Subject: survey drone for our inspection crews

We inspect roofs, bridges and solar fields. We want a professional quadcopter that carries a zoom camera and a thermal camera side by side, so that one flight brings home both sets of pictures. We would take 60 a year.

The payload is fixed, 280 g in all. The zoom camera is a 62 mm cylinder, 106 mm long, with a 1/4-20 tripod socket. The thermal camera has a 46 x 46 x 87 mm body with two M2 holes underneath and a 38 mm lens. Our software runs on a stick PC, 115 x 42 x 13 mm, which must fly too. Both live views come down on 5.8 GHz; control is on 2.4 GHz.

The cameras must look 25° up under a bridge deck, and straight down even with the nose 10° high. They must stay level in a 25° bank. Legs may fill at most 1 % of a picture taken straight down, and no lens may touch level ground at any camera angle.

We need 15 minutes of hover on one battery, and a take-off mass under 2 kg. The aircraft travels ready to fly on a van shelf, in a space 1.1 m wide, 0.9 m deep and 0.35 m high. It flies in dry weather up to 40 °C and lands on level ground at up to 0.5 m/s.

Crews change the battery without tools. Our store must be able to swap a damaged arm without soldering. No motor or antenna lead may hang outside along an arm, because they snag.

We are aiming at $6,000 an aircraft without cameras. We understand that your maker is a small airframe workshop that does not lay up composite parts, and that any tooling has to pay for itself over our 60 a year.

## Design

**What has to be lifted**

The pack, the cameras and the shelf pull against each other, so I start with hover power. My budget is 1,990 g. The shop cannot lay up carbon, so I don't trust that figure, and I size the drives for 2.3 kg with all wiring. That is 5.6 N a rotor. A 15 inch propeller sweeps 0.114 m², so the ideal power is 25 W, or 42 W at the shaft with a figure of merit of 0.6. Four of those at 75 % efficiency, plus 25 W of electronics, make 250 W. A 14.8 V, 5.2 Ah pack holds 77 Wh; with 85 % of it used, I hover for 15.7 minutes. A 14 inch propeller needs 45 W and gives 14.8 minutes, so it loses. A 17 inch one would still fit the shelf, but it lengthens the arms, which are already the soft part.

I set the rotors 600 mm apart across and 404 mm fore and aft. The tips then pass each other by 23 mm and stay about 50 mm clear of the pod in plan. The nearest thing is the stick PC's USB plug, about 18 mm from the rear left tip's path. Nothing needs to fold.

At 3,300 rpm, hover takes 0.12 N m. The bought 42 x 22 mm outrunner gives 0.15 N m continuously and 0.3 N m at peak. Full thrust is 12 N a rotor, which by proportion asks for 0.26 N m. That is 2.1 times the weight, and 2.0 times once the pack's current is held, enough to fight gusts. Both are for seconds only: the motors' continuous 0.15 N m carries about 7 N a rotor, 1.2 times the weight. This 12 N is the load case for the arms.

**Two cameras that swing**

One pitch shaft runs through a narrow drum with a camera on each end. Two separate gimbals would let each camera point alone, but they need four motors and twice the balancing. I allow 30° up, 105° down and 30° of roll each way, with posts that stop the motion 2° later.

The zoom camera is heavier. With the roll axis midway between the cameras, about 0.45 kg would hang 12.5 mm off it, a steady 0.055 N m against a motor rated at 0.12. I therefore move the axis 12.5 mm toward the zoom camera, and slots trim it by 1 mm each way. What remains is acceleration. Both cameras have about 0.001 kg m² about that axis; doubled for their housings and brought to 100°/s in 0.05 s, they need 0.07 N m. In pitch the same sum gives about 0.025 N m against 0.08.

Ground clearance sets the height. The thermal lens's edge lies 90 mm from the roll axis and 55 mm ahead of the pitch axis. Looking down at the roll stop it reaches 90 sin 32° + 55 cos 32° = 94 mm below the axes. Axes 100 mm above the ground would leave about 5 mm, less than the feet can give in a landing, so they stand at 114 mm. A pod clear above the cameras would use up the shelf height. I cut a vault into its belly instead, and the cameras' backs swing up into that.

The gimbal hangs on four silicone balls of 2.6 N/mm. With 0.52 kg on them it bounces at 22 Hz, well below the rotors' 55 Hz. A slack tie catches it if a ball tears.

**Where the arms can start**

Four straight tubes to a centre plate would be simple and stiff. But they would cross the pod at the height where the pack lies, and the vault takes the nose. The free place is behind the pack, so each side gets one root there. Its boom sweeps out to the rear motor, and a branch runs forward from that knuckle to the front motor. The price is a long, springy branch.

Nylon has about a fortieth of aluminium's stiffness; even with 2 mm walls such an arm would be ten times softer than one in 0.5 mm aluminium sheet, and heavier. The arms are therefore pressed 5052 half shells that nest in a 4 mm lap and are bonded. Where the branch narrows to about 22 x 20 mm, the front rotor bends it with 12 N x 0.2 m = 2.4 N m, roughly 15 MPa. Stiffness governs, not strength.

Here the price aim decides the shape. I make the arm alike above and below, so that each shell, turned over, also serves the other arm. Two sets of press tools make all four shells. The ends, with their spigots and motor wells, are laser-sintered PA12 sleeves, pegged and bonded in. So are the pod, canopy, skids and camera housings: at 60 a year, shapes like these cannot carry moulds.

Inside the pod, two routed phenolic plates, 2 mm thick, clamp both roots and carry the bending across. At the centreline 24 N x 0.3 m = 7.2 N m acts on plates 26 mm apart, so each carries 277 N. Across a 16 mm hole and the two bolt holes beside it that is 9 MPa. Four M3 bolts a side, at 0.8 N m, clamp with 1.3 kN each through aluminium sleeves, so no nylon creeps under the preload.

**Legs beside the picture**

Wide legs land best but stand in the downward view. I put the toes 55 mm outside the lenses' axes and keep them low. At 45 mm their inner edges would lie 38° off the zoom lens's axis, where a wide picture takes in more of them; at 55 mm it is 44°. Each leg is a 10 x 0.5 mm 7075 tube, 177 mm long and leaning 20°, with a hollow skid on three foam feet. The feet cover only 243 x 200 mm. With the mass centre estimated at 202 mm up, the aircraft tips forward at about 22°.

**Wires, air and hands**

Six motor wires and one antenna lead run inside each boom. The antennas hang under the rear knuckles, about 580 mm apart, one for each band. All these leads end in plugs inside the pod. With canopy and deck off, an arm therefore comes away complete after its four root bolts, with no soldering. For the right arm the floor must come out too, because the video antenna's plug is under it.

Camera leads pass through the roll motor's 8.5 mm hollow shaft and lie in loose spirals round the pitch shaft. A 30 mm fan draws air in through the belly, past the video transmitter, the speed controllers and the pack, and out at the tail and through the gimbal's slot. The stick PC sits in a sintered seat on the left shoulder, backed by a spine so that its HDMI plug carries no load. The satellite receiver stands on a short mast above the tail.

Assembly starts with the hull, its nuts, fan and transmitter. Then come the arms, finished in a jig, between their plates; then autopilot, computer and gimbal. The floor goes in with pack tray, power board and speed controllers already on it, and lifts out again on four screws. Legs, deck, pack and canopy follow. The canopy opens with two captive thumb screws.

**Check**

- Shelf: met; 981 x 785 mm over the propellers and 327 mm to the top of the computer's cap, in a space of 1,100 x 900 x 350 mm.
- Under 2 kg: missed. I estimate 2.3 kg with wires, and up to 80 g more once the arms are stiffened. Sintered nylon and aluminium cost the difference. Can your crews fly 2.4 kg, and more with a larger pack, or should I price a carbon pod and arms from an outside shop? They would have to save at least 0.3 kg, which is still to be worked out.
- 15 minutes: to be tested; I calculate 15.7 at 2.3 kg, and a cold or old pack will fall short. At 2.38 kg the same sum gives 15.0, so in mild air stiffer arms may add 80 g at most. The thinner air at 40 °C turns these into 15.1 and 14.4, so the heavier aircraft misses. For hot days and for cold or old packs, a larger pack, with its own weight counted, has to be worked out before release.
- Payload of 280 g and the stick PC: met; the 62 and 46 mm cameras have openings of 62.5 and 46.6 mm, and the 42 mm PC a pocket of 42.6 mm.
- Camera angles: met; 30° up where you need 25°, 105° down where a raised nose needs 100°, 30° of roll for a 25° bank. Looking 30° up, the front propellers come within about 24° of both lenses' axes, so a wide picture takes them in. The zoom setting that keeps them out is still to be worked out, and the thermal picture is to be tested.
- Lenses clear of the ground: met; about 19 mm at the worst angle, less what the foam feet settle under the weight. A landing can squeeze the feet by up to 8 mm in all, which leaves 11 mm, and at 0.5 m/s the gimbal dips about 4 mm on its 22 Hz balls, which leaves 7 mm. Struts 15 mm shorter would stand the lenses 14 mm lower, and one could touch.
- Legs in the picture: to be tested; I estimate under 0.3 % of the widest frame. The toes' inner edges stand 50 mm beside and 51 mm below the zoom lens.
- Landing at 0.5 m/s: to be tested; about 20 MPa in a skid's arm. It wants level ground and no drift.
- Dry, 40 °C: to be tested. The motors are open, so rain is out.
- Live views and control: range to be tested.
- Battery without tools, arm without soldering, leads inside the arms: met.
- $6,000: not costed. Shared press tools, sintered parts without moulds and bought drives serve it. That the two sets of press tools pay for themselves over 60 a year isn't shown either; I need prices for both before release.

One weak spot remains: the arms' stiffness is missed. The front motors may rise about 9 mm at full thrust, and the arms' lowest modes, estimated at 20 to 56 Hz, reach the 55 Hz of hover. I have every propeller balanced and the autopilot's notch filter set to suit, but an arm could still shake until it cracks. The branch's section and sheet have still to be worked out, for 80 g at most, until a shake test finds no mode near hover speed. The model below doesn't have this stiffer branch. It can't be released without it, nor before the mass is settled.

Full throttle draws about 64 A through a 60 A battery plug, so it is for seconds only: I set the autopilot to hold the pack's current to 60 A. The motors then keep 56 of their 60 A, which leaves about 11.5 N a rotor and costs a little climb.

design.py (build123d, millimetres) builds the pieces and their assembly, and ends with product, the parts list, where each made piece names the folder of its shop programs. Its other words: bodies: what moves as one, the first standing still; joins: how the copies of a body hold; joints: a tree, each at 0 in the pose drawn; flexible: thin and springy; cables: drawn only; order: each copy with the way it comes from, and how far; show: about six seconds of the product at work; in_place: wound, tied or threaded where it sits; yearly: how many are made in a year; spec: the ratings, loads, sizes and flows of such a product; turn: leaves its place by turning; drives: what moves each axis; tools: tool points with their payload; balances: it walks, flies, swims or balances. Part 1 of 4:

FILE: design.py
"""Survey quadcopter with a two-axis gimbal for a zoom camera and a thermal camera. The nose points to -y."""

import functools
from bisect import bisect
from collections import namedtuple
from itertools import accumulate
from math import cos, dist, radians, sin, tan

from build123d import *


ADD, CUT, KEEP = Mode.ADD, Mode.SUBTRACT, Mode.INTERSECT
M2_HOLE, M25_HOLE, M3_HOLE = 2.4, 2.9, 3.4
INSERT_D, INSERT_H, BOSS_D = 4, 4, 8  # M3 heat-set insert and its boss
PLATE = 2  # all laminate plates
BOND, EDGE, TIGHT = 0.15, 0.4, 0.04  # glue line; lead-in chamfer; a plug's interference
PILOT_HOLE = 1.7  # for a 2.2 tapping screw

# Rotors
ROTOR_X, ROTOR_Y = 300, 202
ROTORS = {"front left": (-1, -1), "front right": (1, -1), "rear right": (1, 1), "rear left": (-1, 1)}
BLADE_ANGLES = (-30, 25, -55, 43)
PROP_R, HUB_D, HUB_H, HUB_PITCH, SHAFT_D = 190.5, 21, 7, 12, 4  # 15 x 5 inch; standard hub: 4 mm bore, two M3 holes 12 apart
# Blade rows: radius, leading edge, trailing edge, thickness, angle, rise
BLADE = [(8, 5, -5, 5, 0, 0), (14, 8, -8, 5, 8, 0), (26, 12, -10, 4, 19, 0), (46, 16, -20, 3.5, 26, 2), (85, 16, -24, 3, 14, 1.5),
         (135, 16, -13, 2, 11, -1), (180, 13, -5, 1.5, 8, -1), (189, 12, -4, 1.2, 8, -1), (PROP_R, 9, -1, 0.8, 8, -1)]
CLAMP_D, CLAMP_T = 20, 1.5
SHAFT_H = 46

# Outrunners: diameter, height, base thickness, bell's lower edge, stator from and to, bearing bore, outside and width, bearings' heights, teeth, magnets,
# a tooth's width, a magnet's thickness, the coils' height beyond the stack
Outrunner = namedtuple("Outrunner", "d h base skirt stator bearing races teeth poles tooth magnet head")
ROTOR_MOTOR = Outrunner(42, 22, 4, 6.5, (7, 13), (SHAFT_D, 9, 4), (1.5, 11), 18, 24, 1.8, 2.2, 1.8)
ROLL_MOTOR = Outrunner(42, 22, 5, 5.5, (7.5, 14.5), (10, 15, 4), (1, 12.5), 18, 24, 1.8, 2.2, 1.8)
PITCH_MOTOR = Outrunner(35, 18, 4, 4.5, (5.5, 12.5), (10, 15, 4), (1, 9.5), 18, 22, 1.5, 1, 1.2)
FLUX_RING, AIR_GAP = 1, 0.3
SNAP_RING, SNAP_GROOVE = (12, 0.5, 3), 9.6  # behind a gimbal motor's lower bearing: outside, thickness and opening; its groove in the hollow shaft
MOTOR_PCD, MOTOR_BORE, PILOT_D = 25, 8.5, 17  # standard base: four screws on a 25 circle; the gimbal motors' hollow shaft and pilot
PILOT_SEAT, PILOT_DEPTH = PILOT_D + 0.1, 1.2
ROTOR_BASE_D, LEAD_R = 36, 14  # the leads leave the base at this radius
SEAT_Z = 233.5  # top of the motor seats
WELL_D, WELL_RIM_Z, WELL_FLOOR = 44, 237, 1.5
WELL_COLLAR = 49  # the raised ring round a front motor
LIMITER_D, LIMITER_BORE, LIMITER_HEAD = 5, 3.2, (7, 0.8)  # the sleeves round a front motor's screws
POST_D, POST_BORE, SPIGOT_D, SPIGOT_L, SPIGOT_HOLE = 5.5, 3.1, 4, 0.4, 4.2  # the posts round a rear motor's screws
KEYHOLE, KEYHOLE_R = (14, 10, 20), 3.2  # under a motor: the hole for its plug, width and reach of the slot for its leads
LEAD_ANGLES = {-1: 66, 1: 235}  # where the front and rear motors' leads point, right side

# Pod rows: y, half width, keel, widest line, crown
POD = [(-181, 2, 205, 206, 207), (-181, 24, 195, 206, 226), (-155, 58, 190, 206, 255), (-100, 82, 190, 206, 275), (-30, 96, 175, 207, 282),
       (40, 92, 166, 214, 277), (105, 71, 175, 219, 265), (145, 41, 192, 221, 249), (157, 18, 210, 221, 233), (157, 2, 220, 221, 223)]
POD_FULL, POD_WALL = 2.1, 0.8  # keel heights and wall
SEAM, LIP = 0.3, 3  # gap between shells, and the lip behind it
RIM = [(-200, 208), (-130, 208), (-70, 208), (-42, 208), (-22, 228), (-2, 247), (30, 247), (100, 247), (180, 247)]  # y, z of the hull's rim
CANOPY_EDGE = [(0, 60, 273), (24, 53, 272), (44, 32, 270), (63, 2, 263), (76, -29, 252), (82, -57, 239), (83, -84, 223), (78, -110, 205), (48, -150, 196), (0, -170, 194)]
CANOPY_EYE, CANOPY_LEAN = (0, -20, 174), 20  # the canopy's edge lies on a cone from this point, which leans forward
DECK_SCREWS, LUG_Z, LUG_T = (74, -66), 212, 3
DECK_SLOT = (3.6, 4.4, 1.7)  # for the deck's front screws, while the tail screws place it: width, length and corner
TAIL_SCREWS, TAIL_Z = (20, 125), 247
THUMB_SCREWS, THUMB_Z, THUMB_FRONT = (18, -156), 200, -171  # they stand under a flat ceiling that reaches so far forward
THUMB_L, THUMB_HEAD, THUMB_COLLAR = 16, (12, 2.5), (6, 5)  # DIN 464 M3
KEEPER, KEEPER_TRAVEL = (5.6, 0.6), 5  # the washer that holds an undone thumb screw in the hull
SWITCH_AT = (0, 158, 221)  # arming switch in the tail
BAY, BAY_Z = [(-148, 98), (-136, 104.5), (-126, 107.5), (-114, 109), (-82, 109), (-64, 103), (-41, 91.5)], 119  # the vault in which the cameras swing: y, radius about this height
BAY_RAMP = [(-64, 210), (-38, 188)]  # y, z of its roof's rear end
GIMBAL_SLOT = (34, -70, -36)  # way of the hanger, its cables and the warm air: width, from and to along y
FAN, FAN_AT, FAN_BORE, FAN_PITCH = (30, 30, 7), (0, 62, 179), 28, 24  # standard 30 mm fan; it draws air in through the belly
GRILLE_BAR, GRILLE_PITCH, GRILLE_Z = 2, 7, 175  # bars across the inlet, and their upper edge
VENTS, VENT_SIZE, VENT_Y = [(x, z) for x in (-16, 16) for z in (228, 233, 238)], (14, 3), 132  # air outlets in the tail: x and z, and where they begin
DOUBLER, MAST_PANEL = 2, 44  # the thicker wall, and its size under the mast
STICK_PANEL, STICK_PANEL_Z, TONGUE_PANEL = (66, 38), 221, (40, 26)  # the same behind the computer's seat and at the canopy's tongue
DECK_PANEL = (36, -78)  # and in the deck's narrow front ends: length and place

# Arm rows, right side, from the root round the knuckle to the front cup: inner edge x y, outer edge x y, underside, widest line, top, fullness
# Boom, knuckle and branch are alike above and below, so that a half shell turned over serves the other arm
ARM = [(44, 40, 20, 134, 200, 221, 242, 2.6), (82, 71, 69, 136, 204, 221, 238, 2.6), (126, 113, 110, 145, 210, 221, 232, 2.3),
       (186, 139, 168, 165, 211, 221, 231, 2.3), (239, 156, 224, 188, 210, 221, 232, 2.3), (268, 165, 273, 220, 208, 221, 234, 3),
       (285, 162, 301, 238, 207, 221, 235, 3.6), (298, 155, 332, 217, 207, 221, 235, 3.6), (311, 135, 346, 167, 209, 221, 233, 2.6),
       (332, 89, 363, 100, 211, 221, 231, 2.2), (349, 14, 369, 17, 211, 221, 231, 2.2), (343, -65, 364, -65, 211, 221, 231, 2.2),
       (322, -120, 355, -120, 209, 221, 233, 2.3), (293, -165, 343, -165, 207, 221, 235, 2.5), (268, -198, 333, -198, 204, 221, 236, 2.6),
       (275, -222, 324, -222, 206, 221, 235, 2.6), (286, -230, 311, -230, 214, 221, 229, 2.4), (296, -230, 301, -230, 219, 221, 223, 2.2)]
SHEET, TIP_WALL, LAP_GAP = 0.5, 0.9, 0.2  # the half shells; the front end; the glue line of the sleeves in the shells
SEAM_LAP, SEAM_EASE = 4, 0.3  # the half shells nest by straight walls so high, and their crowns are so much less full
NEST = SHEET + BOND  # the inner shell is narrower by this on each side
KNUCKLE_FLAT = 120  # the square within which the knuckle's crown is pressed flat for the rear motor
ROOT_JOINT, TIP_JOINT = 2, 41  # the sections at which the root and the front end are bonded into the shells
TIP_LAP = 2  # the front end's sleeve is so many sections long
PEG_D, PEGS = 4, [(ROOT_JOINT, -8), (ROOT_JOINT, 8), (TIP_JOINT - 1, 0)]  # on the sleeves, flush in both shells: after which section, how far off the keel
ROOT_X, ROOT_Y, ROOT_H, ROOT_WALL = 18, (80, 118), 24, 2.4  # the spigot inside the pod
ROOT_R, ROOT_FACE = 4, 3  # its corners, and the wall by which the boom lies against the pod
THIN_FRONT, THIN_WALL, THIN_X = 2, 1, 48  # its walls between the spar plates, which carry the bending there: in front, elsewhere, and as far as this x
ROOT_BOLTS = [(23, 85), (54, 85), (23, 113), (36, 113)]  # beside the autopilot, and as far out as a driver reaches
FITTED_HOLE = 3.1  # in spar plates and sleeves, which are bonded in a jig: the bolts carry the shear by their shanks
SPACER, SPACER_HOLE = (6, 2), 6.6  # through the hull's lug, between the lower plate and a nut, so that no nylon is in the clamp
FLANGE_NUT, NUT_BOSS = (5.5, 3.7, 8, 0.7), (10.5, 7)  # standard M3 flange nut: flats, height, flange and its thickness; the boss in whose slot it floats
NUT_WAYS, NUT_TRAVEL = (-1, -1, -1, 1), 10  # the side along y from which each nut slides in, and how far
WIRE_WINDOW, WINDOW_H = (30, 49), 14.5  # in the spigot's front wall, between the bolts
LEAD_NOTCH = (6, 16)  # in the hull, ahead of the spigot: the leads slide in beside it
SLEEVE_D, ROOT_WINDOW = 5, (36, 20, 15)  # the sleeves; the window through the spigot between the spar plates: x and sizes
TUBE_D, TUBE_WALL = 10, 0.5  # mast and struts: drawn 7075 pole tube
ANTENNA_R, BOOT_L, ANTENNA_L, CAP_D = 15, 28, 125, 18  # from the rear motor's axis; the boot, and the length to the cap's middle
SMA_HOLE, SMA_THREAD, SMA_FLAT = 6.5, 6.35, 2.7  # SMA bulkhead: 1/4-36 in a 6.5 hole, with a flat so far from its axis
SMA_NUT, SMA_BODY, SMA_L, SMA_GRIP = (8, 2), 7, 10, 5.5  # flats and height; the angled body's side; the thread's length, and what of it the antenna takes
COVER_T, COVER_SIDE, COVER_LOBE = 1.2, 25, 14  # the antenna's plate under the knuckle

# Inside the pod
FLOOR_Z = 207
FLOOR_TOP = FLOOR_Z + PLATE
SPAR_PLATE_Z = FLOOR_TOP + ROOT_H
ROOT_Z = FLOOR_TOP + ROOT_H / 2
FLOOR = [(61, -58.5), (67, -52.5), (67, 56), (45, 78)]  # half outline
FLOOR_SCREWS = [(61, -20), (34, 71)]
# Windows: x, y, width, length
FLOOR_WINDOWS = [(0, -42, 38, 22), (0, 1, 36, 54), (0, 53, 38, 40), (37, 36, 13, 40), (55, 25, 14, 32), (56, -4, 13, 16), (54, 53, 12, 16), (51, -42, 14, 20), (35, -44, 9, 18)]
SOCKET_WINDOW = (36, -10, 16, 40)
BULKHEAD_T, BULKHEAD_Y = 1, -33  # the front one is closed, so that the fan's air rises round the speed controllers and the pack
KEEL_X, KEEL_T, KEEL_STEP, KEEL_LOW = 38, 1.2, (44, 54), 190  # two webs from the leg sockets to the bulkheads, low under the power board
KEEL_HOLE, KEEL_HOLES = 13, [(60, 194), (99, 196)]  # y, z
LEG_RIB_T, RIB_CAP = 2, (7, 1.4)  # the frame between the leg sockets; the cap on it and on the keel webs
BULKHEAD_HOLES = [(18, 189, (-23, 0, 23)), (14, 194, (-10, 10))]  # in the rear ones, for the cooling air: diameter, height, places
BATTERY, BATTERY_Y = (45, 133, 34), 10
TRAY_T, TRAY_RIM, TRAY_WALL, TRAY_STOP = 2, 6, 1, (1.6, 20)  # floor, rims, and thickness and height of the rear wall
TRAY_WINDOW, TRAY_WINDOW_PITCH = (36, 40), 43.5
PAD_T = 1  # foam under the pack
STRAPS, STRAP_X, STRAP_W, STRAP_T = (-45, 39), 26, 20, 1
BOARD_T, POWER_BOARD, POWER_Y, POWER_PITCH, STANDOFF_H = 1.6, (88, 62), 1, 45, 10  # standard 45 mm pattern, M3
BOARD_CORNER, BOARD_HOLE, SENSOR_HOLE = 2, 3.2, 2.2
POWER_Z = FLOOR_Z - STANDOFF_H - BOARD_T
XT60_AT, XT60_Z, TOWER_SCREW = (36, -13), 229, (47.5, -13)  # the socket stands in a tower on the tray, with a finger's room at both ends of its plug
XT30_AT = [(-39.5, 3), (39.5, 3), (32.5, 3), (-32.5, 3)]
XT60_PINS, XT30_PINS = (7.2, 4.5), (5, 2.7)  # standard XT60 and XT30: pitch and hole
HARNESS_AT = (-36, -17)  # one latched plug takes all low-voltage leads off the power board; its grip stands above the floor, its latch outward
ESC, ESC_AT = (18, 40, 7), [(-58, 23), (58, 23), (39, 33), (-39, 33)]
RADIO, RADIO_AT, RADIO_JACK = (22, 32, 8), (-53, -42), (-6, 8)
VIDEO, VIDEO_AT, VIDEO_PORTS = (32, 24, 9), (0, 62, 204), {"video": -7, "antenna": 8}  # it stands on the hull, over the fan
VIDEO_LUGS, VIDEO_LUG, POST_BOSS = 20, (7, 1.5), 5.5
USB_HUB, USB_HUB_AT = (18, 30, 4.5), (51, -42)
USB_HUB_PORTS, USB_HUB_SUPPLY = {"zoom": -11.5, "thermal": -6, "computer": -0.5, "autopilot": 5}, 11
AUTOPILOT, AUTOPILOT_Y, GEL = (38, 40, 12), 100, (8, 8, 3)
GEL_AT, PORT_Z = (13, 13), 5
SPAR_HOLE, SPAR_HOLE_PITCH = 16, 21
# The autopilot's sockets: ways, the side that they look to, and their place along it or on top
SIDE_PORTS = {"supply": (6, -1, -10.5), "rear left": (2, -1, -1.5), "front left": (2, -1, 5), "radio": (3, -1, 12), "gimbal": (3, 1, -10.5), "rear right": (2, 1, -1.5), "front right": (2, 1, 5)}
TOP_PORTS = {"computer": (4, 9, -14), "satellite": (6, -6, -14)}

# Landing gear, close under the pod; the toes stand outside both cameras' downward view
LEG_Y, LEG_TOP, LEG_SPLAY, STRUT_L = 4, (36, 185), 20, 177  # the strut's upper end x, z
LEG_SOCKET, SKID_SOCKET, SOCKET_D, LEG_SCREW = 28, 22, 13.5, 6  # depths and outside of a strut's sockets; a cross screw lies so far from each mouth
SKID_X, SKID_Z = LEG_TOP[0] + STRUT_L * sin(radians(LEG_SPLAY)), LEG_TOP[1] - STRUT_L * cos(radians(LEG_SPLAY))  # its lower end
SKID_FEET = [(0, 0), (19, -88), (-25, 94)]  # middle foot, toe and heel, right side
SKID_WALL, SKID_SECTIONS = 0.9, ((9, 15), (7.5, 5))  # a skid's width and height at the middle foot and at an end
SKID_HOLE, SKID_HOLE_AT = 4, (15, 6.5)  # for the powder; the inner one's place along its arm and above the sole
FOOT, FOOT_R, SOLE_T = (12, 18, 12), 5, 1.4  # foam, with 8 mm of stroke

# Receiver puck and companion computer
PUCK_D, PUCK_Y, PUCK_Z, PUCK_UP, PUCK_DOWN, PUCK_SCREWS = 68, 116, 284, 7, 5, 25
MAST_Z, MAST_L, MAST_LEAD_D = 260, 18, 8.4  # the receiver's plug passes these holes
DECK_CLIP_Y, DECK_CLIP_BOSS = 102, 3
STICK, STICK_AT, STICK_LEAN, STICK_DEPTH = (13, 42, 115), (-108, 45, 247), 45, 10
STICK_SEAT = [(-56, 26, 49, 11), (-30, 26, 50, 11), (-14, 21, 48, 7), (0, 16.5, 45, 3)]  # rows: place along the stick, thickness, width, corner
SEAT_HUMP = (19, 7, -11)  # its rounded back, which laps over the stick: radius, height and place
SEAT_WALL, SEAT_SCREW_Z = 1.1, -14
SEAT_POSTS, SEAT_POST_Z, SEAT_RING = [(0, -16.5), (0, 16.5)], -15, 3  # the hull's posts to which it is screwed, and the rings that place it on them
SEAT_RIB = [(-5, 192), (14, 192), (8, 217), (13, 236), (-5, 236)]  # the hull's rib behind each post: x from the wall's widest place, and z
SPINE_W, SPINE_WEB, SPINE_T, SPINE_WEB_T = (24, 11), (11, 4), 1.2, 2  # the T under the stick: its width and its depth at the seat and at the far end, and its walls
END_CAP, END_WALL, END_SCREW_X, END_LUG = 4, 0.9, -10.2, 3  # how far the cap covers the stick, and its screw in the spine
FOAM_W, FOAM_GAP = 10, 0.65  # foam under the stick and in the cap, squeezed by a third
STICK_PORTS = {"power": 22, "usb": 44}  # along the stick's rear edge
SEAT_NOTCH, STICK_OPENING = (6, -7.5, -21), (18, 23, -3)  # the leads' way through the seat's rear wall (width, place, top) and through the hull (sizes, place)

# Gimbal; its pieces have their origin on the pitch axis, midway between the cameras
GIMBAL_Y, GIMBAL_Z = -104, 114
DRUM_R, DRUM_W, DRUM_WALL, WEB_T = 24.5, 18, 1.2, 2.5
ROLL_X, ROLL_TRIM = 12.5, 1  # the roll axis passes through the mass centre, on the zoom camera's side; slots trim it so far each way
ROLL_FACE, FLANGE_T, FLANGE_H, NECK_H, NECK_R = 52, 3, 26, 14, 4.5
ROLL_PCD = 30  # of the roll motor's bell
LINK_WINDOW, WINDOW_R, LINK_BORE = (18, 46, 10), 4.2, 10.1  # cable way: from and to along y, height; corners; bore along the roll axis
BUSH_D, BUSH_BORE, BUSH_L = 10, 8.6, 4  # lines that bore
CLIP_AT, CLIP_R = -17.8, 10.5  # holds the sensor's wires in the hub: x, and how far ahead of the shaft
ROLL_POST_R, ROLL_POST = 28, (5, 25, 3)  # the roll's stop post: radius; diameter, length and thread
PITCH_POST_R, PITCH_POST_ANGLE, PITCH_POST, STOP_LUG = 20.3, 167, (4, 6, 2.5), 4  # the same for the pitch, and the lugs that it meets
ROLL_RANGE, PITCH_RANGE, OVERRUN = (-30, 30), (-30, 105), 2  # the cameras look straight down with the nose 15 degrees up
PITCH_FACE = -DRUM_W / 2 + WEB_T + PITCH_MOTOR.h
PITCH_END, PITCH_SHAFT_D, SLIP = 26, 8, 0.04  # the shaft's half length; its clearance in the reamed bushes
DISC_D, DISC_T, DISC_PCD = 26, 2.5, 19  # the shaft's flange
HUB_R, HUB_NECK_R, HUB_X, HOUSING_WALL = 26.5, 23.5, 10, 0.8
HUB_BUSH_D, HUB_BUSH_L, HUB_BUSH_FLAT = 12, 12, 5.2  # the flat's distance from the axis
HUB_BOSS_D, HUB_BOSS_X, HUB_SCREW_X, HUB_SCREW_WAY = 15, (16, 28), 21, 6  # the nylon round a bush; the screw across bush and shaft, and the way for its head
HUB_BUSH_SCREW = HUB_SCREW_X - PITCH_END + HUB_BUSH_L
HUB_WEB_X, HUB_WEB_T, HUB_RIB_T, SENSOR_X = -21, 2, 1.4, -19
SENSOR_BOARD, SENSOR_AT, SENSOR_PITCH, SENSOR_T = (24, 11), (-1, 13.5), 18, 1
THERMAL_X, THERMAL_R, THERMAL_DRUM = -59, 38, (-25, 27)
THERMAL_BOX, THERMAL_Y, THERMAL_LENS, THERMAL_SCREWS = 46, (-26, 61), (38, -55), (-10, 14)
THERMAL_PORT_Y, LEAD_HOLE, LEAD_HOLES = 42, 7, (13, -30.5)  # the camera's socket; the holes for its lead in the hub's web (y) and the drum's back (x)
ZOOM_X, ZOOM_D, ZOOM_Y, ZOOM_FRONT, ZOOM_SCREW_Y = 60, 62, (-14, 43), -63, 4
ZOOM_PORT_Y, PLUG_WINDOW = 34, (16, 40, 11)  # the camera's socket; the housing's window at it: from and to along y, height
COLLAR_R, COLLAR_Y = 37, (-24, -9)
HANGER_T, HANGER_W, HANGER_R, HANGER_BEND, HANGER_END = 3, 20, 17.5, 4, -108
HANGER_KNEE, HANGER_SLOPE = -81, 53  # where its top leg starts to fall, and how steeply
HANGER_Y = GIMBAL_Y + ROLL_FACE + ROLL_MOTOR.h
FORK_R, FORK_W = 32, 6  # the prongs that the roll's stop post meets
DAMPER_Y, DAMPER_BASE, DAMPER_TRACKS = -95, 54, (60, 84)  # centred over what hangs on them: from the front balls to the rear ones, and across each pair
DAMPER_GAP, DAMPER_HOLE, DAMPER_ROOM = 12, 6, 8  # the well's wall is so far from a ball's axis
BALLS = [(side * track / 2, end * DAMPER_BASE / 2) for end, track in zip((-1, 1), DAMPER_TRACKS) for side in (-1, 1)]
FLOAT_ARM, FLOAT_EYE = 8, 12  # the floating plate's arms and their ends
TIE_X, TIE_SLACK = 14, 3  # at 2.6 N/mm each the balls stretch 0.5 mm at rest and 1.1 at full thrust; the gimbal sways at 5 and 7 Hz and bounces at 22
FIXED_Z = 234  # underside of the fixed damper plate
FLOAT_Z = FIXED_Z - DAMPER_GAP - PLATE
FIXED_WINDOW = [(TIE_X - 1, -8), (24, -19), (34, -19), (40, -5), (40, 15), (24, 15), (TIE_X - 1, 7)]  # on each side of the bar that the safety tie goes round
FIXED_SCREWS, HANGER_SCREWS = [(0, -38.5), (-49, 4), (49, 4)], (11, 16)  # places; pitches
GIMBAL_BOARD, GIMBAL_BOARD_T, GIMBAL_PITCH, STACK_H = (50, 44), 1.2, 30.5, 5  # standard 30.5 mm pattern, M3
GIMBAL_BOARD_Z = FIXED_Z + PLATE + STACK_H
GIMBAL_PLUGS_AT = {"roll": (-5.5, 18), "pitch": (5.5, 18), "sensor": (-21, 5.5), "supply": (-21, -5.5), "autopilot": (21, 5.5)}
TRIPOD_SEAT = 2.5
PITCH_POST_AT = (PITCH_POST_R * cos(radians(PITCH_POST_ANGLE)), PITCH_POST_R * sin(radians(PITCH_POST_ANGLE)))
SENSOR_SCREWS = [(SENSOR_AT[0] + side * SENSOR_PITCH / 2, SENSOR_AT[1]) for side in (-1, 1)]
ZOOM_WINDOW = (29, 19)

# Plugs and sockets: width, length, height of the socket, and the plug's grip above it
XT60, XT30 = ((8.2, 15.6, 12), 8), ((5.2, 10.2, 10), 6)
PH2, MICRO_FIT = ((4.5, 5.9, 6), 2), ((7.4, 22.2, 9.9), 7.7)  # standard JST PH, 2 ways, and Micro-Fit 3.0, 2 x 6 ways
MR30, MR30_PINS, MR30_Z = ((5.2, 11.5, 9), 4), 3.5, FLOOR_TOP + 4.5
# Standard JST GH and SH plugs by their ways: thickness, width and depth in the socket; the SH plugs pass the roll motor's bore and the mast
GH = {ways: (4.15, 1.25 * (ways - 1) + 2.5, 4) for ways in (2, 3, 4, 6)}
SH = {ways: (1.9, ways + 1, 3) for ways in (3, 4, 6)}
JST_GRIP, JST_WALL = 2, 0.5
# Standard micro-USB, USB-A and HDMI plugs: thickness, width and depth of the shell; width, length and height of the angled moulding
MICRO_USB, USB_A, MICRO_HDMI = ((1.8, 6.85, 5.4), (8, 12, 7)), ((4.5, 12, 9), (8, 17, 13)), ((2.2, 5.8, 5), (6, 13, 7))
MMCX, MMCX_BODY, MMCX_GRIP = (2.4, 3), (3.6, 9, 3.6), 0.01  # standard MMCX: diameter and depth in its jack; the angled body; the grip of its snap ring
HDMI, HDMI_SOCKET, HDMI_RIM = (4.5, 14, 10), (10, 20, 18), 1.2  # the stick's plug; the cable socket on it, and that socket's rim


def both(x, y):
    """A place and its mirror image."""
    return [(-x, y), (x, y)]


def corners(wide, long, y=0, x=0):
    """The four corners of a hole pattern."""
    return [(x + sx * wide / 2, y + sy * long / 2) for sy in (-1, 1) for sx in (-1, 1)]


def polar(r, angle, x=0, y=0):
    return (x + r * cos(radians(angle)), y + r * sin(radians(angle)))


def circle_of(d, turn=0, x=0, y=0):
    """Four holes on a pitch circle."""
    return [polar(d / 2, turn + 45 + 90 * k, x, y) for k in range(4)]


def mirrored(half):
    """A whole outline from its right half."""
    return [*half, *((-x, y) for x, y in reversed(half) if x)]


def at_z(z):
    return Plane.XY.offset(z)


def at_x(x):
    return Plane.YZ.offset(x)


def at_y(y):
    """Sketches in x and z; extrudes toward the nose."""
    return Plane.XZ.offset(-y)


def circles(plane, d, places=((0, 0),)):
    with BuildSketch(plane) as sketch:
        with Locations(*places):
            Circle(d / 2)
    return sketch.sketch


def pads(plane, wide, long, radius=0, places=((0, 0),)):
    with BuildSketch(plane) as sketch:
        with Locations(*places):
            RectangleRounded(wide, long, radius) if radius else Rectangle(wide, long)
    return sketch.sketch


def slots(plane, d, travel, places):
    """Holes that are drawn out along x, so far each way."""
    with BuildSketch(plane) as sketch:
        with Locations(*places):
            SlotCenterToCenter(2 * travel, d)
    return sketch.sketch


def bore(mouth, d, depth, above=0.01):
    """A round seat with its lead-in, sunk under a plane and cleared for some way above it."""
    r = d / 2
    with BuildPart() as room:
        section = [(0, above), (r + EDGE + above, above), (r, -EDGE), (r, -depth), (0, -depth)]
        revolve(outline(Plane(mouth.origin, mouth.x_dir, -mouth.y_dir), section), Axis(mouth.origin, mouth.z_dir))
    return room.part


def outline(plane, points, radius=0):
    with BuildSketch(plane) as sketch:
        with BuildLine():
            Polyline(*points, close=True)
        make_face()
        if radius:
            fillet(sketch.vertices(), radius)
    return sketch.sketch


def faired(rows, steps):
    """Rows along the smooth curve that the given rows control, so many steps to a span."""
    spans = len(rows) - 3
    knots = [0, 0, 0, *range(spans + 1), spans, spans, spans]
    out = []
    for i in range(spans * steps + 1):
        t = i / steps
        k = min(int(t), spans - 1)
        near = list(rows[k:k + 4])
        for level in (1, 2, 3):
            for j in range(3, level - 1, -1):
                share = (t - knots[k + j]) / (knots[k + j + 4 - level] - knots[k + j])
                near[j] = tuple(u + share * (v - u) for u, v in zip(near[j - 1], near[j]))
        out.append(near[3])
    return out


def ring(row, count=28):
    """Points at even steps round the upright section of a row, from its keel."""
    ax, ay, bx, by, low, mid, high, full = row
    fine = []
    for k in range(361):
        across, up = sin(radians(k)), -cos(radians(k))
        grow = (abs(across) ** full + abs(up) ** full) ** (-1 / full)
        share = (1 + across * grow) / 2
        fine.append((ax + (bx - ax) * share, ay + (by - ay) * share, mid + up * grow * (high - mid if up > 0 else mid - low)))
    run = [0, *accumulate(map(dist, fine, fine[1:]))]
    spots = [(bisect(run, s := run[-1] * k / count) - 1, s) for k in range(count)]
    return [Vector(fine[i]) + (Vector(fine[i + 1]) - Vector(fine[i])) * ((s - run[i]) / (run[i + 1] - run[i])) for i, s in spots]


def lofted(rings):
    """A smooth solid through closed rings of points, each drawn as two tangent halves."""
    wires = []
    for r in rings:
        half = len(r) // 2
        low, high = ((r[k + 1] - r[k - 1]) * 2 / 3 - (r[k + 2] - r[k - 2]) / 12 for k in (0, half))
        rising = Edge.make_spline(r[:half + 1], [low, high], parameters=list(range(half + 1)), scale=False)
        falling = Edge.make_spline(r[half:] + r[:1], [high / 2, low / 2], parameters=list(range(0, len(r) + 1, 2)), scale=False)
        wires.append(Wire([rising, falling]))
    return Solid.make_loft(wires)


def skin(rows, depth=0.0, first=0, last=None):
    """The solid through rows first to last, its surface moved in by depth."""
    grid = [ring(r) for r in rows]
    last = len(rows) - 1 if last is None else last
    rings = []
    for i in range(first, last + 1):
        before, here, after = grid[max(i - 1, 0)], grid[i], grid[min(i + 1, len(grid) - 1)]
        inward = [(here[(j + 1) % len(here)] - here[j - 1]).cross(before[j] - after[j]).normalized() for j in range(len(here))]
        if i in (first, last):  # the ends stay flat
            ahead = Vector(rows[i][1] - rows[i][3], rows[i][2] - rows[i][0], 0).normalized()
            lean = sum(n.dot(ahead) for n in inward) / len(inward)
            inward = [n + ahead * (lean * (abs(lean) > 0.7) - n.dot(ahead)) for n in inward]
        rings.append([p + n * depth for p, n in zip(here, inward)])
    return lofted(rings)


POD_ROWS = faired([(w, y, -w, y, *z, POD_FULL) for y, w, *z in POD], 4)
ARM_ROWS = faired(ARM, 4)


@functools.cache
def pod(depth=0.0):
    return skin(POD_ROWS, depth)


@functools.cache
def under_rim(rise):
    """All that lies under the hull's rim, or under a line beside it."""
    line = [Vector(p) for p in faired(RIM, 4)]
    ways = [(b - a).normalized() for a, b in zip([line[0], *line], [*line[1:], line[-1]])]
    line = [(p.X - w.Y * rise, p.Y + w.X * rise) for p, w in zip(line, ways)]
    with BuildPart() as zone:
        with BuildSketch(Plane.YZ):
            with BuildLine():
                Spline(*line)
                Polyline(line[-1], (line[-1][0], 0), (line[0][0], 0), line[0])
            make_face()
        extrude(amount=120, both=True)
    return zone.part


def canopy_edge(reach, inset=0.0):
    """The canopy's edge, thrown from the eye onto a plane that lies so far off."""
    eye, axis = Vector(CANOPY_EYE), Vector(0, -sin(radians(CANOPY_LEAN)), cos(radians(CANOPY_LEAN)))
    rays = [Vector(p) - eye for p in [*CANOPY_EDGE[::-1], *((-x, y, z) for x, y, z in CANOPY_EDGE[1:-1])]]
    return Edge.make_spline([eye + axis * (inset * 1.25) + r * (reach / r.dot(axis)) for r in rays], periodic=True)


def over_canopy_edge(inset):
    """The cone that holds the canopy, or one that is narrower by about inset."""
    return Solid.make_loft([Wire([canopy_edge(reach, inset)]) for reach in (20, 140)], ruled=True)


def inner_wall(eye, way):
    """Where a ray from inside meets the pod's wall, and the wall's outward normal there."""
    return max(pod(POD_WALL).find_intersection_points(Axis(eye, way)), key=lambda hit: hit[0].dot(Vector(way)))


def lip(stations, hand):
    """A lip that is rooted in one shell and stands behind the next, along stations on the inner wall."""
    section = [(-2.5, -POD_WALL / 2), (-0.8, -POD_WALL / 2), (-0.8, SEAM), (LIP, SEAM + 0.15), (LIP, SEAM + 0.15 + POD_WALL), (-2.5, SEAM + POD_WALL)]
    points = [p for p, _ in stations]
    wires = []
    for (p, out), before, after in zip(stations, [points[0], *points], [*points[1:], points[-1]]):
        up = out.cross(after - before).normalized() * hand
        wires.append(Wire.make_polygon([p + up * rise - out * depth for rise, depth in section]))
    return Solid.make_loft(wires)


def hull_lip():
    nose_y, nose_z = -140, RIM[0][1]
    rays = [((0, nose_y, nose_z), (*polar(1, angle), 0)) for angle in range(-75, 1, 15)]
    rays += [((0, y, z), (1, 0, 0)) for y, z in faired(RIM, 5) if nose_y + 8 < y < TAIL_SCREWS[1]]
    return lip([inner_wall(*ray) for ray in rays], 1)


def deck_lip():
    edge = canopy_edge(100)
    rays = [(edge @ ((k + 0.5) / 50) - Vector(CANOPY_EYE)).normalized() for k in range(50)]
    return lip([inner_wall(CANOPY_EYE, ray) for ray in rays if ray.Z > 0.37], 1)


def leg_plane(side):
    """At the upper end of a strut, looking down it."""
    return Plane((side * LEG_TOP[0], LEG_Y, LEG_TOP[1]), (0, 1, 0), (side * sin(radians(LEG_SPLAY)), 0, -cos(radians(LEG_SPLAY))))


def leg_screw_seat(plane, along):
    """Where a strut's cross screw meets the front of its socket, looking forward."""
    return Plane(plane.from_local_coords((-SOCKET_D / 2, 0, along)), plane.z_dir, -plane.x_dir)


def deck_clip_seat():
    """On the deck's crown ahead of the mast, looking out."""
    point, out = inner_wall((0, DECK_CLIP_Y, TAIL_Z), (0, 0, 1))
    return Plane(point + out * POD_WALL, (1, 0, 0), (0, out.Y, out.Z))


STICK_PLANE = Plane(STICK_AT, (cos(radians(STICK_LEAN)), 0, sin(radians(STICK_LEAN))), (-sin(radians(STICK_LEAN)), 0, cos(radians(STICK_LEAN))))
ALL_ROOT_BOLTS = [(side * x, y) for side in (-1, 1) for x, y in ROOT_BOLTS]
ALL_FLOOR_SCREWS = [place for at in FLOOR_SCREWS for place in both(*at)]
ALL_FIXED_SCREWS = [(ROLL_X + x, DAMPER_Y + y) for x, y in FIXED_SCREWS]
FAN_SCREWS, VIDEO_SCREWS = corners(FAN_PITCH, FAN_PITCH, FAN_AT[1])[::3], both(VIDEO_LUGS, VIDEO_AT[1])
VIDEO_SEAT, NUT_Z = VIDEO_AT[2] - VIDEO_LUG[1], FLOOR_Z - SPACER[1]
ROOT_MID, ROOT_W = sum(ROOT_Y) / 2, ROOT_Y[1] - ROOT_Y[0]


def round_balls(plane, reach):
    """The outline that passes so far outside the four balls' axes."""
    with BuildSketch(plane) as plan:
        Polygon(*mirrored(BALLS[1::2]), align=None)
        offset(amount=reach)
    return plan.sketch


def bay(grow=0.0):
    """The vault in the belly, with the dampers' well on top and the thumb screws' recess in front, or the same with a wall round it."""
    (front, first), *vault, (rear, last) = BAY
    (step, high), (end, low) = BAY_RAMP
    front, top = front - grow, FIXED_Z + (0 if grow else 1)
    well = Plane((ROLL_X, DAMPER_Y, top))
    side = [(front, BAY_Z), (front, top), (step + grow, top), (step + grow, high + grow / 2), (end + grow, low + grow / 2), (end + grow, BAY_Z)]
    section = [(0, front - 1), (first + grow, front - 1), *((r + grow, y) for y, r in vault), (last + grow, rear + grow), (0, rear + grow)]
    with BuildPart() as room:
        revolve(outline(at_z(BAY_Z), section), Axis((0, 0, BAY_Z), (0, 1, 0)), -180)
        extrude(round_balls(well, DAMPER_ROOM + grow), -45)
        extrude(outline(at_x(0), side), 120, both=True, mode=KEEP)
        extrude(circles(well, 2 * (DAMPER_ROOM + grow), BALLS[2:]), FLOAT_Z - 6 - grow - top)
        extrude(pads(at_z(THUMB_Z + grow), 120, 2 * (BAY[0][0] - THUMB_FRONT + grow), places=[(0, BAY[0][0])]), -20)
    return room.part


def nut_slots():
    """Under each root bolt: the hole for its spacer, and a T slot that keeps its nut from turning and from falling."""
    flats, high, flange, rim = FLANGE_NUT
    with BuildPart() as room:
        for (x, y), way in zip(ALL_ROOT_BOLTS, 2 * NUT_WAYS):
            for wide, deep, behind in ((flange, rim, flange / 2), (flats, high, flats / 2 / cos(radians(30)))):
                long = NUT_TRAVEL + behind + SEAM
                extrude(pads(at_z(NUT_Z), wide + SEAM, long, wide / 2 if wide == flange else 0, [(x, y + way * (NUT_TRAVEL - long / 2))]), -deep - SEAM)
        extrude(circles(at_z(FLOOR_Z), SPACER_HOLE, ALL_ROOT_BOLTS), NUT_Z - FLOOR_Z)
        extrude(circles(at_z(NUT_Z), INSERT_D, ALL_ROOT_BOLTS), SPACER[1] - NUT_BOSS[1] - 1)
    return room.part


def make_hull():
    """The pod's lower shell, with bulkheads, keel webs, posts, leg sockets, the fan's duct, the gimbal's bay and a lip along its rim."""
    rows = sorted({y for _, y in ROOT_BOLTS})
    keel = [(BULKHEAD_Y, 140), (BULKHEAD_Y, KEEL_LOW), (KEEL_STEP[0], KEEL_LOW), (KEEL_STEP[1], FLOOR_Z), (rows[-1], FLOOR_Z), (rows[-1], 140)]
    slot_w, slot_front, slot_rear = GIMBAL_SLOT
    cap_w, cap_t = RIB_CAP
    fan, fan_z = FAN_AT[:2], FAN_AT[2]
    bars = [(FAN_AT[0], FAN_AT[1] + k * GRILLE_PITCH) for k in (-1, 0, 1)]
    legs, seat_posts = [leg_plane(side) for side in (-1, 1)], STICK_PLANE.offset(SEAT_POST_Z)
    with BuildPart() as fittings:
        extrude(pads(at_x(-60), *STICK_PANEL, 8, [(STICK_AT[1], STICK_PANEL_Z)]), -40)
        add(pod(DOUBLER), mode=CUT)
        for _, y in SEAT_POSTS:
            wall, _ = inner_wall((0, STICK_AT[1] + y, SEAT_RIB[2][1]), (-1, 0, 0))
            extrude(outline(at_y(wall.Y), [(wall.X + x, z) for x, z in SEAT_RIB]), KEEL_T / 2, both=True)
        extrude(pads(at_z(FLOOR_Z), 200, BULKHEAD_T, places=[(0, y) for y in (BULKHEAD_Y, *rows)]), -60)
        for y, (d, z, xs) in zip(rows, BULKHEAD_HOLES):
            extrude(circles(at_y(y), d, [(x, z) for x in xs]), BULKHEAD_T, both=True, mode=CUT)
        extrude(pads(at_z(KEEL_LOW), 200, LEG_RIB_T, places=[(0, LEG_Y)]), -40)
        for side in (-1, 1):
            extrude(outline(at_x(side * KEEL_X), keel), KEEL_T / 2, both=True)
        extrude(circles(at_x(0), KEEL_HOLE, KEEL_HOLES), KEEL_X + KEEL_T, both=True, mode=CUT)
        extrude(pads(at_z(KEEL_LOW), 2 * KEEL_X, cap_w, places=[(0, LEG_Y)]), -cap_t)
        extrude(pads(at_z(KEEL_LOW), cap_w, KEEL_STEP[0] - BULKHEAD_Y, places=both(KEEL_X, (KEEL_STEP[0] + BULKHEAD_Y) / 2)), -cap_t)
        extrude(circles(at_z(fan_z), FAN_BORE + 2 * BULKHEAD_T, [fan]), -20)
        extrude(circles(at_z(fan_z), POST_BOSS, FAN_SCREWS), -20)
        extrude(circles(at_z(VIDEO_SEAT), POST_BOSS, VIDEO_SCREWS), -45)
        extrude(circles(at_z(FLOOR_Z), NUT_BOSS[0], ALL_ROOT_BOLTS), -NUT_BOSS[1])
        extrude(circles(at_z(FLOOR_Z), BOSS_D, ALL_FLOOR_SCREWS + both(*DECK_SCREWS)), -9)
        extrude(circles(at_z(FLOOR_Z), POST_BOSS, ALL_FLOOR_SCREWS + both(*DECK_SCREWS)), -45)
        extrude(circles(at_z(TAIL_Z + 1), BOSS_D + 1, both(*TAIL_SCREWS)), -80)
        extrude(circles(at_z(fan_z), FAN_BORE, [fan]), -20, mode=CUT)
        extrude(pads(at_z(GRILLE_Z), FAN_BORE, GRILLE_BAR, places=bars), -15)
    with BuildPart() as bosses:
        add(bay(POD_WALL) & pod(POD_WALL / 2))
        extrude(circles(at_z(FIXED_Z), BOSS_D, ALL_FIXED_SCREWS), -9)
        extrude(circles(seat_posts, BOSS_D, SEAT_POSTS), -23)
        extrude(circles(at_z(LUG_Z), BOSS_D, both(*DECK_SCREWS)), FLOOR_Z - LUG_Z)
        extrude(circles(at_z(THUMB_Z), BOSS_D + 1, both(*THUMB_SCREWS)), LUG_Z - THUMB_Z)
        extrude(circles(at_y(SWITCH_AT[1]), 15, [(0, SWITCH_AT[2])]), 4)
        for leg in legs:
            extrude(circles(leg.offset(-2), SOCKET_D + 1.5), LEG_SOCKET + 2)
    with BuildPart() as cuts:
        # The struts' sockets, with a cross hole and its seats
        for leg in legs:
            seat = leg_screw_seat(leg, LEG_SOCKET - LEG_SCREW)
            add(bore(leg.offset(LEG_SOCKET), TUBE_D + 2 * BOND, LEG_SOCKET))
            extrude(circles(seat, M25_HOLE), -SOCKET_D)
            for face, way in ((seat, 2), (seat.offset(-SOCKET_D), -2)):
                extrude(circles(face, 6.5), way)
        # Openings: arm roots and their leads, gimbal, air inlet and outlets, switch, computer leads
        extrude(pads(at_x(0), ROOT_W + 2 * SEAM, ROOT_H + 2 * SEAM, 2, [(ROOT_MID, ROOT_Z)]), 100, both=True)
        extrude(pads(at_x(0), 2 * LEAD_NOTCH[0], LEAD_NOTCH[1], 3, [(ROOT_Y[0], ROOT_Z)]), 100, both=True)
        add(bay())
        extrude(pads(at_z(FIXED_Z), slot_w, slot_rear - slot_front, 3, [(ROLL_X, (slot_front + slot_rear) / 2)]), -70)
        extrude(circles(at_z(fan_z), FAN_BORE - 1, [fan]) - pads(at_z(fan_z), FAN_BORE, GRILLE_BAR, places=bars), -20)
        extrude(pads(at_y(VENT_Y), *VENT_SIZE, 1.4, VENTS), -30)
        extrude(circles(at_y(SWITCH_AT[1]), 8.2, [(0, SWITCH_AT[2])]), 6)
        extrude(pads(STICK_PLANE.offset(-20), *STICK_OPENING[:2], 3, [(STICK_OPENING[2], 0)]), -26)
        # Insert holes and screw holes
        add(nut_slots())
        extrude(circles(at_z(FLOOR_Z), INSERT_D, ALL_FLOOR_SCREWS), -7)
        extrude(circles(seat_posts, INSERT_D, SEAT_POSTS), -8)
        extrude(circles(at_z(VIDEO_SEAT), PILOT_HOLE, VIDEO_SCREWS), -7)
        extrude(circles(at_z(FIXED_Z), INSERT_D, ALL_FIXED_SCREWS), -5)
        extrude(circles(at_z(LUG_Z), INSERT_D, both(*DECK_SCREWS)), -8)
        extrude(circles(at_z(fan_z), PILOT_HOLE, FAN_SCREWS), -12)
        extrude(circles(at_z(THUMB_Z), M3_HOLE, both(*THUMB_SCREWS)), LUG_Z - THUMB_Z)
        extrude(circles(at_z(LUG_Z), KEEPER[0] + 0.6, both(*THUMB_SCREWS)), -KEEPER_TRAVEL - KEEPER[1])
        extrude(circles(at_z(TAIL_Z), M3_HOLE, both(*TAIL_SCREWS)), -LUG_T - 1)
        extrude(circles(at_z(TAIL_Z - LUG_T - 1), BOSS_D - 1.2, both(*TAIL_SCREWS)), -80)
    with BuildPart() as hull:
        add(pod() & under_rim(0))
        add(pod(POD_WALL) - fittings.part, mode=CUT)
        add([right := hull_lip(), right.mirror(Plane.YZ), bosses.part])
        add(cuts.part, mode=CUT)
    return hull.part


def make_deck():
    """The fixed upper shell: it carries the mast, and the canopy lies on its lip."""
    clip = deck_clip_seat()
    with BuildPart() as lugs:
        extrude(circles(at_z(TAIL_Z + 3.5), MAST_PANEL, [(0, PUCK_Y)]), 20)
        extrude(pads(at_z(LUG_Z), 200, DECK_PANEL[0], places=[(0, DECK_PANEL[1])]), 30)
        add(pod(DOUBLER), mode=CUT)
        extrude(circles(clip, 6), -DECK_CLIP_BOSS)
        extrude(pads(at_z(LUG_Z), 26, 10, 4, both(DECK_SCREWS[0] + 8, DECK_SCREWS[1])), LUG_T)
        extrude(circles(at_z(TAIL_Z), BOSS_D, both(*TAIL_SCREWS)), 20)
    with BuildPart() as deck:
        add(pod() - under_rim(SEAM))
        add(over_canopy_edge(0), mode=CUT)
        add(pod(POD_WALL) - lugs.part, mode=CUT)
        add(deck_lip())
        extrude(circles(at_z(TAIL_Z), BOSS_D - 1, both(*TAIL_SCREWS)), 1)
        extrude(circles(at_z(MAST_Z - 4), TUBE_D + 4, [(0, PUCK_Y)]), 11)
        add(bore(Plane((0, PUCK_Y, MAST_Z + 7)), TUBE_D + 2 * BOND, 7), mode=CUT)
        extrude(circles(at_z(MAST_Z), MAST_LEAD_D, [(0, PUCK_Y)]), -8, mode=CUT)
        extrude(circles(clip.offset(1), M2_HOLE), -DECK_CLIP_BOSS - 1, mode=CUT)
        extrude(pads(at_z(LUG_Z), *DECK_SLOT, both(*DECK_SCREWS)), LUG_T, mode=CUT)
        extrude(circles(at_z(TAIL_Z), INSERT_D, both(*TAIL_SCREWS)), INSERT_H + 1, mode=CUT)
    return deck.part


def make_canopy():
    """The battery hatch: a tongue under the deck at the rear, two thumb screws at the nose."""
    _, edge_y, edge_z = CANOPY_EDGE[0]
    tongue = [(-14, 1.2), (-8, 0.4), (-8, -1.8), (5, -4.4), (5, -6), (-14, -3.2)]  # from the canopy's rear edge
    with BuildPart() as fittings:
        extrude(pads(at_z(edge_z - 10), *TONGUE_PANEL, 8, [(0, edge_y - 9 - TONGUE_PANEL[1] / 2)]), 20)
        add(pod(DOUBLER), mode=CUT)
        extrude(circles(at_z(LUG_Z), BOSS_D + 1, both(*THUMB_SCREWS)), 40)
    with BuildPart() as canopy:
        add(pod() - under_rim(SEAM))
        add(over_canopy_edge(SEAM), mode=KEEP)
        add(pod(POD_WALL) - fittings.part, mode=CUT)
        extrude(outline(at_x(0), [(edge_y + y, edge_z + z) for y, z in tongue]), 10, both=True)
        extrude(circles(at_z(LUG_Z), INSERT_D, both(*THUMB_SCREWS)), 8, mode=CUT)
    return canopy.part


def keyhole(plane, inset=0.0):
    """A motor's plug goes down through the hole, and its leads slide into the slot along x."""
    d, wide, reach = KEYHOLE
    with BuildSketch(plane) as sketch:
        Circle(d / 2 - inset)
        RectangleRounded(reach - inset, wide - 2 * inset, KEYHOLE_R - inset, align=(Align.MIN, Align.CENTER))
    return sketch.sketch


def arm_section(row):
    """The upright plane of one of the arm's sections; it looks along the arm, away from the pod."""
    ax, ay, bx, by, *_ = ARM_ROWS[row]
    return Plane((ax, ay, ROOT_Z), (bx - ax, by - ay, 0), (by - ay, ax - bx, 0))


@functools.cache
def arm_skin(depth=0.0):
    """From inside the pod to just past the front joint."""
    return skin(ARM_ROWS, depth, 0, TIP_JOINT + 1)


def in_arm(row, lane, inset=None):
    """A place in the right arm: lane beside its middle, or beside a line at inset from its inner edge."""
    ax, ay, bx, by, *_ = ARM_ROWS[row]
    wide = dist((ax, ay), (bx, by))
    share = ((inset or wide / 2) + lane) / wide
    return (ax + (bx - ax) * share, ay + (by - ay) * share, ROOT_Z)

REAR_MOTOR = Plane((ROTOR_X, ROTOR_Y, ROOT_Z), polar(1, LEAD_ANGLES[1]), (0, 0, 1))
POSTS_AT = circle_of(MOTOR_PCD, LEAD_ANGLES[1], ROTOR_X, ROTOR_Y)
PEGS_AT = [tuple((Vector(in_arm(row, lane)) + Vector(in_arm(row + 1, lane))) / 2)[:2] for row, lane in PEGS]
SHELL_HOLES = [(SPIGOT_HOLE, POSTS_AT), (PEG_D + 2 * BOND, PEGS_AT)]
KNUCKLE_H = 2 * (SEAT_Z - ROOT_Z)
POST_L = KNUCKLE_H - 2 * SHEET


def narrowed(by):
    """The arm's rows with both edges moved in, square to their run."""
    rows = []
    for before, row, after in zip([ARM_ROWS[0], *ARM_ROWS], ARM_ROWS, [*ARM_ROWS[1:], ARM_ROWS[-1]]):
        across = (Vector(row[2:4]) - Vector(row[:2])).normalized()
        slants = [max(across.cross((Vector(after[k:k + 2]) - Vector(before[k:k + 2])).normalized()).length, 0.5) for k in (0, 2)]
        a, b = Vector(row[:2]) + across * (by / slants[0]), Vector(row[2:4]) - across * (by / slants[1])
        rows.append((a.X, a.Y, b.X, b.Y, *row[4:]))
    return rows


NESTED_ROWS = narrowed(NEST)


def shell_form(rows, depth, wall):
    """A half shell's solid, its surface moved in by depth: the crown with the knuckle's flat, on a straight wall of this height."""
    spring = ROOT_Z + SEAM_LAP / 2
    crown = [(*row[:4], 2 * spring - row[6], spring, row[6], max(row[7] - SEAM_EASE, 2)) for row in rows]
    with BuildPart() as form:
        add(skin(crown, depth, 0, TIP_JOINT + 1))
        split(bisect_by=at_z(spring))
        extrude(form.faces().filter_by(Plane.XY)[0], wall, dir=(0, 0, -1))
        extrude(pads(at_z(SEAT_Z - depth), KNUCKLE_FLAT, KNUCKLE_FLAT, places=[(ROTOR_X, ROTOR_Y)]), 10, mode=CUT)
    return form.part


def half_shell(rows):
    """The top of the right boom, knuckle and branch, down to the lower edge of its lap."""
    with BuildPart() as shell:
        add(shell_form(rows, 0, SEAM_LAP))
        add(shell_form(rows, SHEET, SEAM_LAP + 1), mode=CUT)
        split(bisect_by=arm_section(ROOT_JOINT).offset(BOND))
        split(bisect_by=arm_section(TIP_JOINT).offset(-BOND), keep=Keep.BOTTOM)
        extrude(keyhole(REAR_MOTOR), 30, mode=CUT)
        for d, places in SHELL_HOLES:
            extrude(circles(at_z(ROOT_Z), d, places), 30, mode=CUT)
    return shell.part


def pegs(places):
    """Studs on a sleeve's top and bottom: they place both shells and lock the sleeve between them."""
    with BuildPart() as studs:
        for x, y in places:
            top = max(point.Z for point, _ in arm_skin().find_intersection_points(Axis((x, y, ROOT_Z), (0, 0, 1)))) - ROOT_Z - BOND
            for way in (-1, 1):
                extrude(circles(at_z(ROOT_Z + way * top), PEG_D, [(x, y)]), -way * (SHEET + LAP_GAP + TIP_WALL / 3))
    return studs.part


@functools.cache
def right_root():
    """The spigot that is bolted into the pod, the boom's flare, and the sleeve that is bonded and pegged between the shells."""
    with BuildPart() as spigot:
        extrude(pads(at_x(ROOT_X), ROOT_W, ROOT_H, ROOT_R, [(ROOT_MID, ROOT_Z)]), 100)
        chamfer(spigot.faces().sort_by(Axis.X)[0].edges(), EDGE)
        add(pod(-ROOT_FACE / 2), mode=KEEP)
    with BuildPart() as passage:
        for front, wall, reach in ((ROOT_WALL, ROOT_WALL, 100), (THIN_FRONT, THIN_WALL, THIN_X)):
            extrude(pads(at_x(0), ROOT_W - front - wall, ROOT_H - 2 * wall, ROOT_R - wall, [(ROOT_MID + (front - wall) / 2, ROOT_Z)]), reach)
        add(pod(-ROOT_FACE - 1), mode=KEEP)
    with BuildPart() as root:
        add(arm_skin().split(arm_section(ROOT_JOINT), Keep.BOTTOM))
        add(skin(NESTED_ROWS, SHEET + LAP_GAP, 0, ROOT_JOINT + 2).split(arm_section(ROOT_JOINT).offset(-2)).split(arm_section(ROOT_JOINT + 1), Keep.BOTTOM))
        add(pod(-SEAM), mode=CUT)
        add(skin(NESTED_ROWS, ROOT_WALL, 0, ROOT_JOINT + 2) - pod(-ROOT_FACE), mode=CUT)
        add(spigot.part)
        add(passage.part, mode=CUT)
        extrude(circles(at_z(FLOOR_TOP), SLEEVE_D + 2.5, ROOT_BOLTS), ROOT_H)
        add(pegs(PEGS_AT[:2]))
        add([bore(Plane((x, y, SPAR_PLATE_Z)), SLEEVE_D + 2 * BOND, ROOT_H) for x, y in ROOT_BOLTS], mode=CUT)
        extrude(pads(at_z(FLOOR_TOP), *ROOT_WINDOW[1:], 5, [(ROOT_WINDOW[0], ROOT_MID)]), ROOT_H, mode=CUT)
        extrude(pads(at_y(ROOT_Y[0]), WIRE_WINDOW[1] - WIRE_WINDOW[0], WINDOW_H, 3, [(sum(WIRE_WINDOW) / 2, ROOT_Z)]), 3, both=True, mode=CUT)
    return root.part


@functools.cache
def right_tip():
    """The branch's front end with its motor well, and the sleeve that is bonded and pegged between the shells."""
    x, y, turn = ROTOR_X, -ROTOR_Y, LEAD_ANGLES[-1]
    seat, r = SEAT_Z - PLATE, WELL_COLLAR / 2
    upright, axis = Plane((x, y, 0), (1, 0, 0), (0, -1, 0)), Axis((x, y, 0), (0, 0, 1))
    floor = seat - WELL_FLOOR
    collar = [(0, floor), (r - 2, floor), (r - TIP_WALL, floor - 2), (r, floor - 2), (r, WELL_RIM_Z - 2), (r - 0.5, WELL_RIM_Z - 0.6), (r - 1.2, WELL_RIM_Z), (0, WELL_RIM_Z)]
    with BuildPart() as room:
        add(skin(ARM_ROWS, TIP_WALL, TIP_JOINT - 1))
        split(bisect_by=arm_section(TIP_JOINT).offset(4))
        add(skin(NESTED_ROWS, SHEET + LAP_GAP + TIP_WALL, TIP_JOINT - TIP_LAP - 1, TIP_JOINT + 2))
    with BuildPart() as tip:
        add(skin(ARM_ROWS, 0, TIP_JOINT))
        add(skin(NESTED_ROWS, SHEET + LAP_GAP, TIP_JOINT - TIP_LAP, TIP_JOINT + 1))
        add(room.part, mode=CUT)
        add(pegs(PEGS_AT[2:]))
        revolve(outline(upright, collar), axis)
        add(bore(Plane((x, y, WELL_RIM_Z)), WELL_D, WELL_RIM_Z - seat, 2), mode=CUT)
        extrude(keyhole(Plane((x, y, seat), polar(1, turn), (0, 0, 1))), -WELL_FLOOR - 1, mode=CUT)
        extrude(circles(at_z(seat), LIMITER_D + 2 * BOND, circle_of(MOTOR_PCD, turn, x, y)), -WELL_FLOOR, mode=CUT)
        extrude(circles(at_z(seat - WELL_FLOOR), LIMITER_HEAD[0] + 0.6, circle_of(MOTOR_PCD, turn, x, y)), -30, mode=CUT)
    return tip.part


def make_outer_shell():
    """The right arm's top and, turned over, the left arm's underside."""
    return half_shell(ARM_ROWS)


def make_inner_shell():
    """The left arm's top and, turned over, the right arm's underside; its wall slides into the outer shell's."""
    return mirror(half_shell(NESTED_ROWS), Plane.YZ)


def make_right_arm_root():
    return right_root()


def make_left_arm_root():
    return mirror(right_root(), Plane.YZ)


def make_right_arm_tip():
    return right_tip()


def make_left_arm_tip():
    return mirror(right_tip(), Plane.YZ)


def turned(profile, plane=Plane.XZ):
    """A half section of radii and heights, for a revolve about Z."""
    return outline(plane, profile)


def make_knuckle_post():
    """Stands on z = 0 between the shells' flats, a spigot in each, and carries the preload of a rear motor's screw."""
    with BuildPart() as post:
        extrude(circles(Plane.XY, POST_D), POST_L)
        extrude(circles(at_z(-SPIGOT_L), SPIGOT_D), POST_L + 2 * SPIGOT_L)
        Hole(POST_BORE / 2)
    return post.part


def sma_section(plane, d):
    """The antenna socket's thread with its flat toward +x, or its hole."""
    with BuildSketch(plane) as section:
        Circle(d / 2)
        with Locations((SMA_FLAT + (d - SMA_THREAD) / 2 + 1, 0)):
            Rectangle(2, d, mode=CUT)
    return section.sketch


def make_antenna_plate():
    """Closes the keyhole under the knuckle, spreads the motor screws' load, and holds the antenna's socket in a hole with a flat."""
    side, lobe, end = COVER_SIDE / 2, COVER_LOBE / 2, ANTENNA_R + COVER_LOBE / 2
    with BuildPart() as plate:
        extrude(outline(Plane.XY, [(-side, -side), (side, -side), (end, -lobe / 1.5), (end, lobe / 1.5), (side, side), (-side, side)], 3.5), COVER_T)
        extrude(sma_section(Plane((ANTENNA_R, 0, 0)), SMA_HOLE), COVER_T, mode=CUT)
        with Locations(*circle_of(MOTOR_PCD)):
            Hole(M3_HOLE / 2)
    return plate.part


def make_motor_sleeve():
    """Carries a front motor screw's preload from its head to the motor's base, past the nylon; its collar takes the thrust."""
    head_d, head_t = LIMITER_HEAD
    with BuildPart() as sleeve:
        extrude(circles(Plane.XY, LIMITER_D), WELL_FLOOR + PLATE)
        chamfer(sleeve.edges().sort_by(Axis.Z)[-1], EDGE / 2)
        extrude(circles(Plane.XY, head_d), -head_t)
        Hole(LIMITER_BORE / 2)
    return sleeve.part


def make_puck_base():
    """The receiver's dish, on its rim at z = 0, with a socket for the mast."""
    r, floor, socket = PUCK_D / 2, -PUCK_DOWN + 1, MAST_Z + MAST_L - PUCK_Z
    seat, lead = TUBE_D / 2 + BOND, MAST_LEAD_D / 2
    with BuildPart() as base:
        revolve(turned([(r, 0), (r - 1.5, -2.5), (r - 6, -PUCK_DOWN), (seat + 1.8, -PUCK_DOWN), (seat + 1.8, socket - 6), (seat + EDGE, socket - 6), (seat, socket - 6 + EDGE), (seat, socket),
                        (lead, socket), (lead, floor), (r - 6.3, floor), (r - 2.1, -1.9), (r - 2.1, 1.5), (r - 1.2, 1.5), (r - 1.2, 0)]), Axis.Z)
        extrude(circles(at_z(floor), 6, both(PUCK_SCREWS, 0)), -floor)
        extrude(circles(at_z(0), M2_HOLE, both(PUCK_SCREWS, 0)), -PUCK_DOWN, mode=CUT)
    return base.part


def make_puck_cover():
    r = PUCK_D / 2
    with BuildPart() as cover:
        Cylinder(r, PUCK_UP, align=(Align.CENTER, Align.CENTER, Align.MIN))
        fillet(cover.edges().sort_by(Axis.Z)[-1], 3.5)
        offset(amount=-0.9, openings=cover.faces().sort_by(Axis.Z)[0])
        extrude(circles(at_z(0), 6, both(PUCK_SCREWS, 0)), PUCK_UP - 0.5)
        extrude(circles(at_z(0), PILOT_HOLE, both(PUCK_SCREWS, 0)), PUCK_UP - 1.5, mode=CUT)
    return cover.part


SEAT_SCREW = Plane((HDMI_SOCKET[0] / 2 + 6.5, 0, SEAT_SCREW_Z), z_dir=(1, 0, 0))  # its tip holds the video lead's socket
SEAT_BOLT_Z, SPINE_X, SPINE_END = -STICK_DEPTH - 2, -STICK[0] / 2 - FOAM_GAP, STICK[2] - STICK_DEPTH - END_CAP
